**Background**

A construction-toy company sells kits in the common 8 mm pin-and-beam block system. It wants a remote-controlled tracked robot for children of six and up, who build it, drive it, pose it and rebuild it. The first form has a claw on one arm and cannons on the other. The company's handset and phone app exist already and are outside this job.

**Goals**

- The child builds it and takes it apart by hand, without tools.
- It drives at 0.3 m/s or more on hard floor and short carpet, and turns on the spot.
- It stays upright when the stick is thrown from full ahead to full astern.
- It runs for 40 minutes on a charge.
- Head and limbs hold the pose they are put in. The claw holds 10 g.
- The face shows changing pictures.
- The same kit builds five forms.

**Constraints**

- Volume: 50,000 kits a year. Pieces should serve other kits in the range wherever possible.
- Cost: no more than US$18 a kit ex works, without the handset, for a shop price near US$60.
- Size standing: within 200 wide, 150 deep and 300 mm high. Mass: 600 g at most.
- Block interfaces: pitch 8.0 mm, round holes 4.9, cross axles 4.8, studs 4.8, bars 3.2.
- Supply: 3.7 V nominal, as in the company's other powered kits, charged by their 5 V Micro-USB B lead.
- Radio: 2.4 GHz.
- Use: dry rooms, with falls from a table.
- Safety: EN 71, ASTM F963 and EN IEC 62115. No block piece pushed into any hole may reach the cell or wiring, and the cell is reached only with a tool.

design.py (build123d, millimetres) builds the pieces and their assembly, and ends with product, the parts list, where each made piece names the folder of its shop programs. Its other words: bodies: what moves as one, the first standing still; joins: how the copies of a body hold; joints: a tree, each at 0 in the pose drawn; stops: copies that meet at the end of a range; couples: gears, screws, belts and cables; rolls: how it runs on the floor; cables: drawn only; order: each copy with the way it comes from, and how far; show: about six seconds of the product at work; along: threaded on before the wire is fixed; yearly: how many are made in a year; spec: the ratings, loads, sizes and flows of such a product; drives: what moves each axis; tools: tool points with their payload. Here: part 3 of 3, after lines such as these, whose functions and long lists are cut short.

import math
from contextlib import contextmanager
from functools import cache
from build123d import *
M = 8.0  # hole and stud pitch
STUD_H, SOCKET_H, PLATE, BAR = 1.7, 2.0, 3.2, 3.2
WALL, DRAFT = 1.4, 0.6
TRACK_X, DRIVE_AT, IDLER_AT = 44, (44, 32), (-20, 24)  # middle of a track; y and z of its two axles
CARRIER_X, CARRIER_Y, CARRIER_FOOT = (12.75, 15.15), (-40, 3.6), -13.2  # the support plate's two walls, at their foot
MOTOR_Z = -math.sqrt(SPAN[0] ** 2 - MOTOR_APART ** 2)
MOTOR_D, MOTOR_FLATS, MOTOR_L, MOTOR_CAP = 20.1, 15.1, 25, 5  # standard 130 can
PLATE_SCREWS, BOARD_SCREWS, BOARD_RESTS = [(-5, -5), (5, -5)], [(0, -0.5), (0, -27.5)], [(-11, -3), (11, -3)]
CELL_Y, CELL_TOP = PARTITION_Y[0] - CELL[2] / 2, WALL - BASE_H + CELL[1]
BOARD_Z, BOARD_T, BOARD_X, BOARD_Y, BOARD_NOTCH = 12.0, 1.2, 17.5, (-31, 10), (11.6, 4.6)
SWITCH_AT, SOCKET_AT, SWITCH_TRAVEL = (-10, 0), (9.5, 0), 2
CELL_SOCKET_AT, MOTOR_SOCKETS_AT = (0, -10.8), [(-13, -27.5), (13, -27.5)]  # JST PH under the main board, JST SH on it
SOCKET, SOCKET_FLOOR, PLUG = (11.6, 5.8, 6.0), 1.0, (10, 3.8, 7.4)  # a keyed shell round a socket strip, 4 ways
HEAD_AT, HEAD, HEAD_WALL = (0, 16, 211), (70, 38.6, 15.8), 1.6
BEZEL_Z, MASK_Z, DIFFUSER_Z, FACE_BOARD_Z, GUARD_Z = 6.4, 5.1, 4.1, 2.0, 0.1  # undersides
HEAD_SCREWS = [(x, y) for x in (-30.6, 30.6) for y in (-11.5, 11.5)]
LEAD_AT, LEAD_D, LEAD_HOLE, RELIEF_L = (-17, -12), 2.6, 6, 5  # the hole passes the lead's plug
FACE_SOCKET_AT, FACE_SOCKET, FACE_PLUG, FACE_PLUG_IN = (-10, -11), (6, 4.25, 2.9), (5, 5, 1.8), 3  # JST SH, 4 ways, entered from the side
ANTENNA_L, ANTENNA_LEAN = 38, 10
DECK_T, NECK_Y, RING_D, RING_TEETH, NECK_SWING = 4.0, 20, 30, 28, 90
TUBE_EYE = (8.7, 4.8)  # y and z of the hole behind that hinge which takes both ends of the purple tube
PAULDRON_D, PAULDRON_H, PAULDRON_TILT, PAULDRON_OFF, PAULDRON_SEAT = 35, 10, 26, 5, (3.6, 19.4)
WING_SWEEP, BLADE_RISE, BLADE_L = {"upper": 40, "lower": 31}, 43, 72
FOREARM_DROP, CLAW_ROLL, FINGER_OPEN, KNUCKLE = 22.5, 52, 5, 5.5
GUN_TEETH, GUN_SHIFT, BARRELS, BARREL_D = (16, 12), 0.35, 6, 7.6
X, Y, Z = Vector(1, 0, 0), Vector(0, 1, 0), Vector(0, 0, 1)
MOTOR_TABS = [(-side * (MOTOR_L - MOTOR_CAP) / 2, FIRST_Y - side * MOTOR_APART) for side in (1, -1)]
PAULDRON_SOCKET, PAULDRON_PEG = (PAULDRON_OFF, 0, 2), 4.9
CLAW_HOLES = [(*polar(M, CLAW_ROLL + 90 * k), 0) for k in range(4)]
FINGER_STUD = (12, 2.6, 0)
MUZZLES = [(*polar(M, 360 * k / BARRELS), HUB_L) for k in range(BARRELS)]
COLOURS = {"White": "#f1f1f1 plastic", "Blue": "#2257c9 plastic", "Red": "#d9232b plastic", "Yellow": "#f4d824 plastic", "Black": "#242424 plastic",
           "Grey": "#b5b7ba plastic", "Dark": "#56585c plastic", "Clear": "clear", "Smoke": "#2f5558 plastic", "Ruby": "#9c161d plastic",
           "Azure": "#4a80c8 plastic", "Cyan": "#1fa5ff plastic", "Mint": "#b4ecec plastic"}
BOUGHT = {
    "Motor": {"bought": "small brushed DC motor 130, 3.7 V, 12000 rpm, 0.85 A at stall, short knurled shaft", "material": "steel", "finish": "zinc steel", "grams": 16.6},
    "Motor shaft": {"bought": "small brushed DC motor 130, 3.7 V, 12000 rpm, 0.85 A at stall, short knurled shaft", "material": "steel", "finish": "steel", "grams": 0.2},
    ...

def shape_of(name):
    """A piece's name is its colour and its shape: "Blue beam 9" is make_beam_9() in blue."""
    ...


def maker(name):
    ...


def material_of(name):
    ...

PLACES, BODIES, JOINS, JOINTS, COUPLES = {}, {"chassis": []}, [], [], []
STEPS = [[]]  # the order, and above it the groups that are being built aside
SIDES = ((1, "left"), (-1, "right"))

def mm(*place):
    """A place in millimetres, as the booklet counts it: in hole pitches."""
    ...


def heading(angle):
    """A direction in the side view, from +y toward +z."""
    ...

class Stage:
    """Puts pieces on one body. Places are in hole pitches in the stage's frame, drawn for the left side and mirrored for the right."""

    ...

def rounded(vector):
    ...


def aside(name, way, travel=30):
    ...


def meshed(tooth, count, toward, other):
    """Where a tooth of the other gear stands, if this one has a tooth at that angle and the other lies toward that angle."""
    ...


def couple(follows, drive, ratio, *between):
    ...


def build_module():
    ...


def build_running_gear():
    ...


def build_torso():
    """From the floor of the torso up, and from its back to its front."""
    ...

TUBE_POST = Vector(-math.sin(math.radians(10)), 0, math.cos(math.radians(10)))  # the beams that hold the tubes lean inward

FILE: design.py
def build_arm(side, hand):
    fixed, cover, arm = Stage(side=side), Stage(f"{hand} shoulder cover", side), Stage(f"{hand} upper arm", side)
    pivot = fixed.rod("Blue long pin", (5, 3, 18), X)
    shell = cover.put(f"White {hand} shoulder cover", (5, 3, 18), Y, X, X, travel=30)
    cover.hinge(cover.body, "chassis", (5, 3, 18), -X, [pivot, shell])
    with aside(f"{hand} arm", X * side, travel=30):
        bone = arm.put("Blue upper arm", (6, 3, 12), Z, X, X)
        for z in (16, 19):
            arm.rod("Black pin", (6.5, 3, z), X)
        arm.put("Blue outer arm", (7, 3, 16), Z, X, X)
        for x in (6, 7):
            arm.rod("Blue half pin", (x, 2.5, 17), -Y)
        arm.put("Blue plate 2x4", (6.5, 2.5, 17), Z, -Y, -Y)
        arm.put("Yellow tall tile 1x2", (6, 2.5 - PLATE / M, 18), Z, -Y, -Y)
        arm.put("Azure tall tile 1x4", (7, 2.5 - PLATE / M, 17), Z, -Y, -Y)
        arm.rod("Grey axle pin", (7, 2.5, 20), -Y)
        arm.put("Black ball", (7, 2, 20), X, Y, -Y)
        arm.rod("Red axle 2", (6.5, 3, 18), X)
        arm.put("Blue arm bracket", (8, 1, 18), Y, X, X)
        with aside(f"{hand} column", -Z):
            arm.put("Blue long ring axle", (8, 1, 16), Z, X, X)
            arm.rod("Blue bush", (8, 1, 17), Z)
    arm.hinge(f"{hand} shoulder", "chassis", (6, 3, 18), -X, [pivot, bone])
    build_cannons(arm) if side > 0 else build_claw(arm)
    arm.rod("Blue pin", (8.5, 1, 16), X)
    arm.put("Black dome arm", (9, 1, 16), X, -Y * side, X)
    if side > 0:
        arm.rod("Black axle 25", (7.5, 2, 18), X)
        arm.put("Blue stay block", (9, 2, 18), -Z, X, X, travel=14)
        arm.put("Blue thin beam", (9.75, 2, 13), Z, X, X)
    out = Vector(math.cos(math.radians(PAULDRON_TILT)), 0, math.sin(math.radians(PAULDRON_TILT)))
    seat = Vector(9, 1, 16) + Vector(PAULDRON_SEAT[0], 0, PAULDRON_SEAT[1]) / M
    arm.put("Red shoulder dome", seat + (Y * PAULDRON_OFF - out * PAULDRON_SOCKET[2]) / M, -Y, out, out)


def build_cannons(arm):
    """The left forearm: a hand wheel spins both barrel clusters through three gears."""
    elbow, gun, crank = arm.rod("Black pin", (6.5, 3, 13), X), Stage("left forearm"), Stage("hand wheel")
    with aside("cannons", X):
        bone = gun.put("Blue forearm", (7, -1, 13), Y, Z, Z)
        gun.rod("Blue half pin", (6.5, 1, 13), -X)
        for y in (-1, 2):
            gun.rod("Black axle 4", (7, y, 11), Z, travel=24)
            gun.put("Grey half bush", (7, y, 12.25), X, Z, -Z, travel=14)
            gun.put("Blue gun block", (7, y, 11.5), X, Y, -Z)
            gun.put("Blue twin axle hub", (9, y, 13), Z, Y, Z)
            gun.put("Grey half bush", (7, y, 13.75), X, Z, Z, travel=14)
            gun.put("Blue gun block", (7, y, 14.5), X, Y, Z)
        wheel = crank.put("Grey gear 16", (9, 1, 13), X, -Y, X)
        crank.rod("Grey bush", (9, 0, 13), Y, X)
        crank.rod("Dark stop axle 8", (9, -1.5, 13), Y, -Y, travel=66)
        for y in (3, 4):
            crank.rod("Grey bush", (9, y, 13), Y, travel=34)
        crank.put("Black half bush", (9, 4.75, 13), X, Y, Y, travel=18)
        crank.put("Blue hand wheel", (9, 5.5, 13), X, Y, Y, travel=14)
        crank.put("White end disc", (9, 6.25, 13), X, Y, Y)
        crank.hinge(crank.body, gun.body, (9, -1, 13), Y)
        for word, z in (("upper", 14.5), ("lower", 11.5)):
            step = 360 / GUN_TEETH[1]
            tooth = meshed(0, GUN_TEETH[0], math.degrees(math.atan2(z - 13, -1)), GUN_TEETH[1])
            spin = Stage(f"{word} barrels", frame=Location((8 * M, 0, z * M), (0, step / 2 - (tooth + step / 2) % step, 0)))
            pinion = spin.put("Grey gear 12", (0, 1, 0), X, -Y, Vector(-1, 0, z - 13) + X * 0.6, travel=14)
            spin.rod("Grey bush", (0, 0, 0), Y, Z * (z - 13))
            with aside(spin.body, -Y, travel=36):
                spin.put("White barrel hub", (0, -1.5, 0), Z, -Y, -Y)
                for x, y, height in MUZZLES:
                    spin.put("Ruby barrel end", mm(-y, -1.5 * M - height, x), Z, -Y, -Y)
                spin.rod("Dark stop axle 55", (0, -3, 0), Y, -Y, travel=46)
            spin.hinge(spin.body, gun.body, (0, -1, 0), Y)
            couple(spin.body, crank.body, -GUN_TEETH[0] / GUN_TEETH[1], pinion, wheel)
    gun.hinge("left elbow", arm.body, (7, 3, 13), -X, [elbow, bone])


def build_claw(arm):
    """The right forearm: four shields on clip hinges round a hub."""
    elbow, upright = arm.rod("Black pin", (6.5, 3, 12), X), Stage("right forearm", -1)
    with aside("right elbow", -X, travel=12):
        bone = upright.put("Red elbow connector", (7, 3, 12), Z, X, X)
        upright.rod("Red axle 2", (7, 3, 12.5), Z)
        upright.rod("Grey bush", (7, 3, 14), Z)
    upright.hinge("right elbow", arm.body, (7, 3, 12), -X, [elbow, bone])
    wrist = Location((-7 * M, 3 * M, 12 * M), (90 + FOREARM_DROP, 0, 0))  # its z runs down the forearm
    hand = Stage(upright.body, frame=wrist)
    hand.put("Dark half bush", (0, 0, 1.75), X, Z, Z, travel=14)
    hand.put("White claw hub", (0, 0, 2.5), Y, Z, Z)
    for k, (x, y, _) in enumerate(CLAW_HOLES, 1):
        turn = wrist * Location((-y, x, 3 * M), (0, 0, CLAW_ROLL + 90 * k))  # its x points away from the forearm's axis
        root = Stage(upright.body, frame=turn).put("Blue finger root", (0, 0, 0), Z, X, Z)
        finger = Stage(f"finger {k}", frame=turn * Location((0, 0, KNUCKLE), (0, FINGER_OPEN, 0)))
        clip = finger.put("Black finger", (0, 0, 0), Z, Y, Z)
        finger.put("Black finger shield", mm(FINGER_STUD[1], 0, FINGER_STUD[0]), Z, X, X, travel=4)
        finger.hinge(finger.body, upright.body, (0, 0, 0), Y, [root, clip])
        JOINS.append([root, clip, "snap"])


def build_wings(side, hand):
    """Two blades, each on a swivel of its own. In a wing's frame y runs out along it, and x through it."""
    pivot, rise = Stage(side=side).rod("Blue long pin", (3, 5, 18), -Z, Z), heading(BLADE_RISE)
    for word, z, way in (("lower", 17, -Z), ("upper", 19, Z)):
        frame = Location((3 * M, 5 * M, z * M), (0, 0, -WING_SWEEP[word]))
        wing, blade = Stage(f"{hand} {word} wing", side, frame), Stage(f"{hand} {word} blade", side, frame)
        hub = Vector(2, 1, 2 * (word == "upper"))
        with aside(wing.body, way, travel=10):
            if word == "lower":
                block = wing.put("Blue pin block", (0, 0, 0), Y, Z, Z)
                root = wing.rod("Black long pin", hub - X, X)
                wing.put("Blue beam 1", hub - X, Y, X, X, travel=20)
            else:
                block = wing.put("Blue axle block", (0, 0, 0), Y, Z, Z)
                wing.rod("Red axle 2", (-0.5, 1, 0), X)
                wing.put("Blue wing post", (1, 1, 0), Z, X, X)
                root = wing.rod("Blue long pin", hub - X, -X, X)
                strut = lambda length: hub - X * 2 + rise * length
                wing.put("Blue axle connector", strut(0), rise, X, -X)
                wing.put("Grey axle 4", strut(0.5), rise, X, rise)
                wing.put("Blue bush", strut(2), rise, X, rise, travel=26)
                wing.put("Smoke round brick", strut(3), X, rise, rise, travel=18)
                wing.put("Blue axle joiner", strut(4.5), rise, X, rise)
            blade.hinge(blade.body, wing.body, hub, X, [root, blade.put("White blade", hub, rise, X, X)])
        wing.hinge(wing.body, "chassis", (0, 0, 0), Z, [pivot, block])


def build_head():
    fixed, neck, head = Stage(), Stage("neck"), Stage("head")
    deck = (0, NECK_Y / M, 21)
    base = fixed.put("Black turntable base", deck, X, Z, Z)
    ring = neck.put("Black turntable ring", deck, X, Z, Z)
    neck.hinge("neck", "chassis", deck, Z, [base, ring])
    JOINS.append([ring, base, "snap"])
    for x in (-1, 1):
        neck.rod("Grey long pin", (x, 2.5, 23), Y, -Y)
    neck.put("Blue beam 3", (-1, 1.5, 23), X, Y, -Y)
    with aside("neck joint", Y):
        upright = head.put("Blue head post", (0, 3.5, 24), Z, Y, X)
        pivot = neck.rod("Blue long pin", (0, 3.5, 24), X, -X)
        for x in (-1, 1):
            neck.put("Blue pin block", (x, 3.5, 23), Z, Y, X * x)
    head.hinge("head tilt", "neck", (0, 3.5, 24), X, [pivot, upright])
    for z in (25, 26):
        head.rod("Black pin", (0, 3, z), -Y)
    face = Stage("head", frame=Location(HEAD_AT, (90, 0, 0)))
    with aside("face unit", -Y):
        for name in ("White bezel", "Black face mask", "Cyan diffuser"):
            face.put(name, (0, 0, 0), X, Z, -Z)
        with aside("face board", Y):
            board = face.put("Face board", mm(0, 0, FACE_BOARD_Z), X, Z, -Z)
            jack = face.put("Face socket", mm(*FACE_SOCKET_AT, FACE_BOARD_Z), -X, -Z, -Z)
        face.put("Black face guard", (0, 0, 0), X, Z, -Z)
        # The lead is threaded through the case and its relief clicked in; its cores are long enough to be plugged in before the case goes on
        plug = face.put("Face plug", mm(*FACE_SOCKET_AT, FACE_BOARD_Z), -X, -Z, Y, travel=FACE_PLUG_IN + 0.5)
        with aside("head case", Y, travel=18):
            case = face.put("White head case", (0, 0, 0), X, Z, -Z)
            relief = face.put("Lead relief", mm(*LEAD_AT, -HEAD[2] / 2), X, Z, -Z, travel=6)
        JOINS.extend([[jack, board, "solder"], [plug, jack, "press"], [relief, case, "snap"]])
        for at in HEAD_SCREWS:
            face.put("Short screw", mm(*at, -1.6), X, -Z, -Z, travel=16)
    for x in (-2.5, 2.5):
        head.rod("Black pin", (x, 3, 27), Y)
    head.put("Blue beam 8", (-3.5, 3.5, 27), X, Y, Y)
    lean = Vector(math.sin(math.radians(ANTENNA_LEAN)), 0, math.cos(math.radians(ANTENNA_LEAN)))
    for side, _ in SIDES:
        ear = Stage("head", side)
        for x in (1.5, 3.5):
            ear.rod("Black pin", (x, 4, 27), Y)
        ear.put("Blue beam 1", (3.5, 4.5, 27), X, Y, Y)
        ear.put("Blue bar holder", (1.5, 4.5, 27), lean, Y, Y)
        ear.put("Black antenna", Vector(1.5, 4.5, 27) + lean / 2, lean, Y, lean)
    fixed.put("Lead plug", mm(*PLUG_AT), X, Z, Z)


PLUG_AT = (SOCKET_AT[0], DRIVE_AT[0] + SOCKET_AT[1], DRIVE_AT[1] + BOARD_Z + BOARD_T + SOCKET_FLOOR)


def system_joins():
    """Pins snap into holes; shanks, axles and studs grip. Pairs on two bodies are joints, and are left out."""
    for copies_of_body in BODIES.values():
        found = {}
        for copy in copies_of_body:
            for kind, points in getattr(maker(copy.rpartition("-")[0]), "ports", {}).items():
                points = [tuple((PLACES[copy] * Location(point)).position) for point in points or ()]
                found.setdefault(kind, []).extend([(copy, points)] if kind == "axle" and points else [(copy, [p, p]) for p in points])
        for male, female, how in (("pins", "holes", "snap"), ("shanks", "holes", "press"), ("studs", "sockets", "press"), ("axle", "crosses", "press")):
            pairs = [(a, b) for a, (p, q) in found.get(male, ()) for b, (r, _) in found.get(female, ())
                     if a != b and math.dist(p, r) + math.dist(r, q) - math.dist(p, q) < (0.3 if p == q else 0.01)]
            yield from ([a, b, how] for a, b in dict.fromkeys(pairs))


DRIVES, TRACKS = [], []
build_module()
build_torso()
build_running_gear()
build_arm(*SIDES[0])
build_arm(*SIDES[1])
build_wings(*SIDES[0])
build_wings(*SIDES[1])
build_head()
JOINS.extend(system_joins())
STEPS[0][0] = {"put": STEPS[0][0]["put"]}
NAMES = list(dict.fromkeys(copy.rpartition("-")[0] for copy in PLACES))


@cache
def built(shape):
    return globals()["make_" + shape]()


def copies(name):
    return [place * built(shape_of(name)) for copy, place in PLACES.items() if copy.rpartition("-")[0] == name]


if __name__ == "__main__":
    assembly = Compound(children=[
        *copies("Dark module base"),  # Dark module base
        *copies("Cell pad"),  # Cell pad
        *copies("Cell"),  # Cell
        *copies("Motor"),  # Motor
        *copies("Motor shaft"),  # Motor shaft
        *copies("White motor pinion"),  # White motor pinion
        *copies("White first gear"),  # White first gear
        *copies("Gear pin"),  # Gear pin
        *copies("White second gear"),  # White second gear
        *copies("Grey output gear"),  # Grey output gear
        *copies("Dark support plate"),  # Dark support plate
        *copies("Case screw"),  # Case screw
        *copies("Main board"),  # Main board
        *copies("Switch body"),  # Switch body
        *copies("Switch lever"),  # Switch lever
        *copies("Lead socket"),  # Lead socket
        *copies("Short screw"),  # Short screw
        *copies("Dark module cover"),  # Dark module cover
        *copies("Black pin"),  # Black pin
        *copies("Red cross beam 7"),  # Red cross beam 7
        *copies("Black cross beam 14"),  # Black cross beam 14
        *copies("Black beam 5"),  # Black beam 5
        *copies("Blue beam 3"),  # Blue beam 3
        *copies("Yellow beam 3"),  # Yellow beam 3
        *copies("Blue long pin"),  # Blue long pin
        *copies("Blue beam 9"),  # Blue beam 9
        *copies("Blue cross beam 9"),  # Blue cross beam 9
        *copies("Black shoulder beam"),  # Black shoulder beam
        *copies("Black beam 9"),  # Black beam 9
        *copies("Blue curved beam"),  # Blue curved beam
        *copies("Black waist post"),  # Black waist post
        *copies("Black tile carrier"),  # Black tile carrier
        *copies("Black axle 5"),  # Black axle 5
        *copies("Blue half pin"),  # Blue half pin
        *copies("White curved slope 3"),  # White curved slope 3
        *copies("Black ring pin"),  # Black ring pin
        *copies("Blue ring axle"),  # Blue ring axle
        *copies("Grey bush"),  # Grey bush
        *copies("Grey long pin"),  # Grey long pin
        *copies("Blue beam 1"),  # Blue beam 1
        *copies("Black long ring pin"),  # Black long ring pin
        *copies("Blue bar holder"),  # Blue bar holder
        *copies("Black dome hinge"),  # Black dome hinge
        *copies("Red beam 3"),  # Red beam 3
        *copies("Grey axle pin"),  # Grey axle pin
        *copies("Mint emblem"),  # Mint emblem
        *copies("Red plate 2x3"),  # Red plate 2x3
        *copies("Red curved slope 2"),  # Red curved slope 2
        *copies("Black long pin"),  # Black long pin
        *copies("Red side panel"),  # Red side panel
        *copies("White chest panel"),  # White chest panel
        *copies("Clear chest dome"),  # Clear chest dome
        *copies("Red deck"),  # Red deck
        *copies("Red plate 1x2"),  # Red plate 1x2
        *copies("Yellow tile 1x2"),  # Yellow tile 1x2
        *copies("Yellow cheese slope"),  # Yellow cheese slope
        *copies("Black cross beam 7"),  # Black cross beam 7
        *copies("Dark back plate"),  # Dark back plate
        *copies("White apron"),  # White apron
        *copies("Dark axle 3"),  # Dark axle 3
        *copies("Grey axle 7"),  # Grey axle 7
        *copies("Blue apron link"),  # Blue apron link
        *copies("Yellow bent beam"),  # Yellow bent beam
        *copies("Black idler block"),  # Black idler block
        *copies("Grey axle 9"),  # Grey axle 9
        *copies("Black bush"),  # Black bush
        *copies("Black axle 6"),  # Black axle 6
        *copies("Yellow half bush"),  # Yellow half bush
        *copies("Smoke idler sprocket"),  # Smoke idler sprocket
        *copies("White pulley"),  # White pulley
        *copies("Smoke drive sprocket"),  # Smoke drive sprocket
        *copies("Grey pin"),  # Grey pin
        *copies("Grey wheel hub"),  # Grey wheel hub
        *copies("Black track link"),  # Black track link
        *copies("Dark rubber stud"),  # Dark rubber stud
        *copies("White left hip panel"),  # White left hip panel
        *copies("White right hip panel"),  # White right hip panel
        *copies("White left shoulder cover"),  # White left shoulder cover
        *copies("Blue upper arm"),  # Blue upper arm
        *copies("Blue outer arm"),  # Blue outer arm
        *copies("Blue plate 2x4"),  # Blue plate 2x4
        *copies("Yellow tall tile 1x2"),  # Yellow tall tile 1x2
        *copies("Azure tall tile 1x4"),  # Azure tall tile 1x4
        *copies("Black ball"),  # Black ball
        *copies("Red axle 2"),  # Red axle 2
        *copies("Blue arm bracket"),  # Blue arm bracket
        *copies("Blue long ring axle"),  # Blue long ring axle
        *copies("Blue bush"),  # Blue bush
        *copies("Blue forearm"),  # Blue forearm
        *copies("Black axle 4"),  # Black axle 4
        *copies("Grey half bush"),  # Grey half bush
        *copies("Blue gun block"),  # Blue gun block
        *copies("Blue twin axle hub"),  # Blue twin axle hub
        *copies("Grey gear 16"),  # Grey gear 16
        *copies("Dark stop axle 8"),  # Dark stop axle 8
        *copies("Black half bush"),  # Black half bush
        *copies("Blue hand wheel"),  # Blue hand wheel
        *copies("White end disc"),  # White end disc
        *copies("Grey gear 12"),  # Grey gear 12
        *copies("White barrel hub"),  # White barrel hub
        *copies("Ruby barrel end"),  # Ruby barrel end
        *copies("Dark stop axle 55"),  # Dark stop axle 55
        *copies("Blue pin"),  # Blue pin
        *copies("Black dome arm"),  # Black dome arm
        *copies("Black axle 25"),  # Black axle 25
        *copies("Blue stay block"),  # Blue stay block
        *copies("Blue thin beam"),  # Blue thin beam
        *copies("Red shoulder dome"),  # Red shoulder dome
        *copies("White right shoulder cover"),  # White right shoulder cover
        *copies("Red elbow connector"),  # Red elbow connector
        *copies("Dark half bush"),  # Dark half bush
        *copies("White claw hub"),  # White claw hub
        *copies("Blue finger root"),  # Blue finger root
        *copies("Black finger"),  # Black finger
        *copies("Black finger shield"),  # Black finger shield
        *copies("Blue pin block"),  # Blue pin block
        *copies("White blade"),  # White blade
        *copies("Blue axle block"),  # Blue axle block
        *copies("Blue wing post"),  # Blue wing post
        *copies("Blue axle connector"),  # Blue axle connector
        *copies("Grey axle 4"),  # Grey axle 4
        *copies("Smoke round brick"),  # Smoke round brick
        *copies("Blue axle joiner"),  # Blue axle joiner
        *copies("Black turntable base"),  # Black turntable base
        *copies("Black turntable ring"),  # Black turntable ring
        *copies("Blue head post"),  # Blue head post
        *copies("White bezel"),  # White bezel
        *copies("Black face mask"),  # Black face mask
        *copies("Cyan diffuser"),  # Cyan diffuser
        *copies("Face board"),  # Face board
        *copies("Face socket"),  # Face socket
        *copies("Black face guard"),  # Black face guard
        *copies("Face plug"),  # Face plug
        *copies("White head case"),  # White head case
        *copies("Lead relief"),  # Lead relief
        *copies("Blue beam 8"),  # Blue beam 8
        *copies("Black antenna"),  # Black antenna
        *copies("Lead plug"),  # Lead plug
    ])

TUBE_TOP = (Vector(4, 3.5, 20) + TUBE_POST * 2) * M


def cable(d, finish, *way):
    return {"d": d, "finish": finish, "through": [list(stop) for stop in way]}


def in_module(x, y, z, direction):
    return "chassis", [x, round(DRIVE_AT[0] + y, 2), round(DRIVE_AT[1] + z, 2)], direction

def motor_leads():
    """From each tag forward under the support plate's hood, and in a half circle round its front edge into the socket."""
    top, r = BOARD_Z + BOARD_T + 1.4, 3.4
    for (x, y), (plug_x, plug_y) in zip(MOTOR_TABS, MOTOR_SOCKETS_AT):
        for pole, finish in ((-1, "red plastic"), (1, "black plastic")):
            lane, under, bend = plug_x + pole * 0.5, x + pole * 0.5, CARRIER_Y[0] + 1
            yield cable(0.9, finish, in_module(x, y + pole * 2.5, MOTOR_Z + MOTOR_D / 2 + 2, [pole * 0.2, -1, 1.4]), in_module(under, bend, top - 2 * r, [0, -1, 0]),
                        in_module((under + lane) / 2, bend - r, top - r, [math.copysign(0.3, x), 0, 1]), in_module(lane, bend, top, [0, 1, 0]),
                        in_module(lane, plug_y - 2.6, top, [0, 1, 0]))


def cell_leads():
    for x, finish in ((2, "red plastic"), (0, "white plastic"), (-2, "black plastic")):
        yield cable(1.1, finish, in_module(x + 6, CELL_Y, CELL_TOP, [0, 1, 1]), in_module(x + 6, CELL_Y + 6.5, 9, [0, 1, 0]),
                    in_module(x + 6, BOARD_SCREWS[1][1], 9, [0, 1, 0]), in_module(x, CELL_SOCKET_AT[1] - 4.4, 9, [0, 1, 0]))


def in_head(x, y, z, direction):
    return "head", [round(x, 2), round(HEAD_AT[1] - z, 2), round(HEAD_AT[2] + y, 2)], [direction[0], -direction[2], direction[1]]


def face_cores():
    """From the relief in a loop of 45 behind the guard, and back into the plug."""
    mouth, level, turn = FACE_SOCKET_AT[1] + FACE_SOCKET[1] / 2 + FACE_PLUG[1] - FACE_PLUG_IN, -3.2, (-10, 9)
    for k, finish in zip((-1.5, -0.5, 0.5, 1.5), ("red plastic", "black plastic", "white plastic", "yellow plastic")):
        r = 3.4 + 0.6 * k
        yield cable(0.6, finish, in_head(LEAD_AT[0] - 0.6 * k, LEAD_AT[1], WALL + 0.8 - HEAD[2] / 2, [0, 0, 1]),
                    in_head(LEAD_AT[0] - 0.6 * k, LEAD_AT[1] + 2.5, level, [0, 1, 0]), in_head(turn[0] - r, 2, level, [0, 1, 0]),
                    in_head(turn[0] - r, turn[1], level, [0, 1, 0]), in_head(turn[0], turn[1] + r, level, [1, 0, 0]), in_head(turn[0] + r, turn[1], level, [0, -1, 0]),
                    in_head(FACE_SOCKET_AT[0] + k, -2, -1.2, [-0.2, -1, 0.7]), in_head(FACE_SOCKET_AT[0] + k, mouth, FACE_BOARD_Z - FACE_SOCKET[2] / 2, [0, -1, 0]))


def tube(finish, *points):
    return cable(BAR, finish, *[(body, list(at), list(way)) for body, at, way in points])


LOOP = [*[((x, TUBE_EYE[0] - 2 * M, TUBE_EYE[1] + 12.5 * M), (1, 0, 0)) for x in (0.2, 2.5)], ((14, -8.2, 113.5), (1, -0.25, 1.6)), ((23.5, -11, 137), (0, 0, 1))]
TUBES = [
    tube("#c23ad0 plastic", *[("chassis", at, way) for at, way in LOOP], ("chassis", (0, -11, 157), (-1, 0, 0)),
         *[("chassis", (-x, y, z), (dx, dy, -dz)) for (x, y, z), (dx, dy, dz) in LOOP[::-1]]),
    tube("#c98fe0 plastic", ("chassis", rounded((-TUBE_TOP.X, TUBE_TOP.Y - STUD_H, TUBE_TOP.Z)), (0, -1, 0)), ("chassis", (-34, 4, 173), (-0.3, -1, -0.5)),
         ("chassis", (-38.5, -8, 150), (-0.1, -0.1, -1)), ("chassis", (-40, -8, 110), (0, 0, -1)), ("chassis", (-25, -8, 96), (1, 0, 0))),
    tube("#c98fe0 plastic", ("chassis", rounded((TUBE_TOP.X, TUBE_TOP.Y - STUD_H, TUBE_TOP.Z)), (0, -1, 0)), ("chassis", (34, 2, 173), (0.3, -1, -0.5)),
         ("chassis", (40, -12, 150), (0.2, -0.2, -1)), ("chassis", (47.5, -13, 124), (0.1, 0.3, -1)), ("chassis", (44, -2, 107), (0, 1, -0.6)),
         ("left forearm", (6.5 * M - STUD_H, M, 13 * M), (1, 0.3, 0))),
]

product = {
    "name": "Remote-control block robot claw-and-cannon form",
    "yearly": 50000,
    "pieces": {name: BOUGHT.get(name) or {"folder": shape_of(name), "material": material_of(name), "finish": COLOURS.get(name.split()[0], "green")} for name in NAMES},
    "bodies": BODIES,
    "joins": JOINS,
    "joints": JOINTS,
    "stops": [{"joint": "neck", "at": at, "between": ["Black turntable ring-1", "Black turntable base-1"]} for at in (-NECK_SWING, NECK_SWING)],
    "couples": COUPLES,
    "drives": DRIVES,
    "rolls": {"along": [0, -1, 0], "wheels": TRACKS},
    "tools": [{"on": "White claw hub-1", "at": rounded((PLACES["White claw hub-1"] * Location((0, 0, 24))).position), "payload_kg": 0.01}],
    # Supply: the cell, 3.7 V and 2.5 A at most, through a 1.25 A resetting fuse and two MOSFETs that the slide switch turns on; off cuts the drives.
    # Charging: Micro-USB, 5 V 0.25 A, to a BQ21040 that reads the cell's thermistor. Logic: 3.3 V 0.25 A from an MCP1700, for the radio module.
    # Each motor: a bridge of four MOSFETs on a 0.2 ohm shunt, by a two-core lead with a JST SH plug. The controller reads the shunt, chops the
    # current at 0.5 A, and switches the motor off after a second at that limit (1.1 J) or when the signal is lost. It ramps every start, stop
    # and reversal at 1.5 m/s2, half of what would tip the robot.
    # Face: cell voltage, ground, clock and data, 0.1 A, by the four-core lead, a socket strip at the module and JST SH in the head, to an AiP1640.
    # No brakes, encoders or other sensors. A phone or the kit's handset steers it by radio; the handset is a controller in its own case, and is left out.
    # The leads of cell and motors end in keyed plugs on the main board, which are not drawn
    "cables": [
        *motor_leads(), *cell_leads(), *face_cores(),
        cable(LEAD_D, "black rubber", in_head(*LEAD_AT, WALL + 0.8 - HEAD[2] / 2, [0, 0, -1]), in_head(*LEAD_AT, -18, [0, 0, -1]),
              ("chassis", [-10, 70, 172], [0, 0, -1]), ("chassis", [0, 47, 125], [0, 0, -1]), ("chassis", [PLUG_AT[0], PLUG_AT[1], 75], [0, 0, -1]),
              ("chassis", rounded(Vector(PLUG_AT) + Z * PLUG[2]), [0, 0, -1])),
        *TUBES,
    ],
    "order": STEPS[0],
    "show": [
        {"light": True, "move": {"switch": SWITCH_TRAVEL}, "seconds": 0.4},
        {"move": {"roll": 200, "neck": 40}, "seconds": 1.4, "steady": True},
        {"move": {"left shoulder": 45, "right shoulder": 45, "neck": -55, "head tilt": -15}, "seconds": 1},
        {"move": {"hand wheel": 540, "left elbow": -35, "right elbow": -20, **{f"finger {k}": 35 for k in range(1, 5)}, "chest dome": 70}, "seconds": 1.3},
        {"move": {"left elbow": 0, "right elbow": 0, **{f"finger {k}": -12 for k in range(1, 5)}, "chest dome": 0, "neck": 0, "head tilt": 0}, "seconds": 0.9},
        {"move": {"roll": 0, "left shoulder": 0, "right shoulder": 0, **{f"finger {k}": 0 for k in range(1, 5)}}, "seconds": 1.2},
    ],
    "spec": {"grams": 520, "size": [160, 140, 260], "volts": 3.7, "run_hours": 0.67},
}
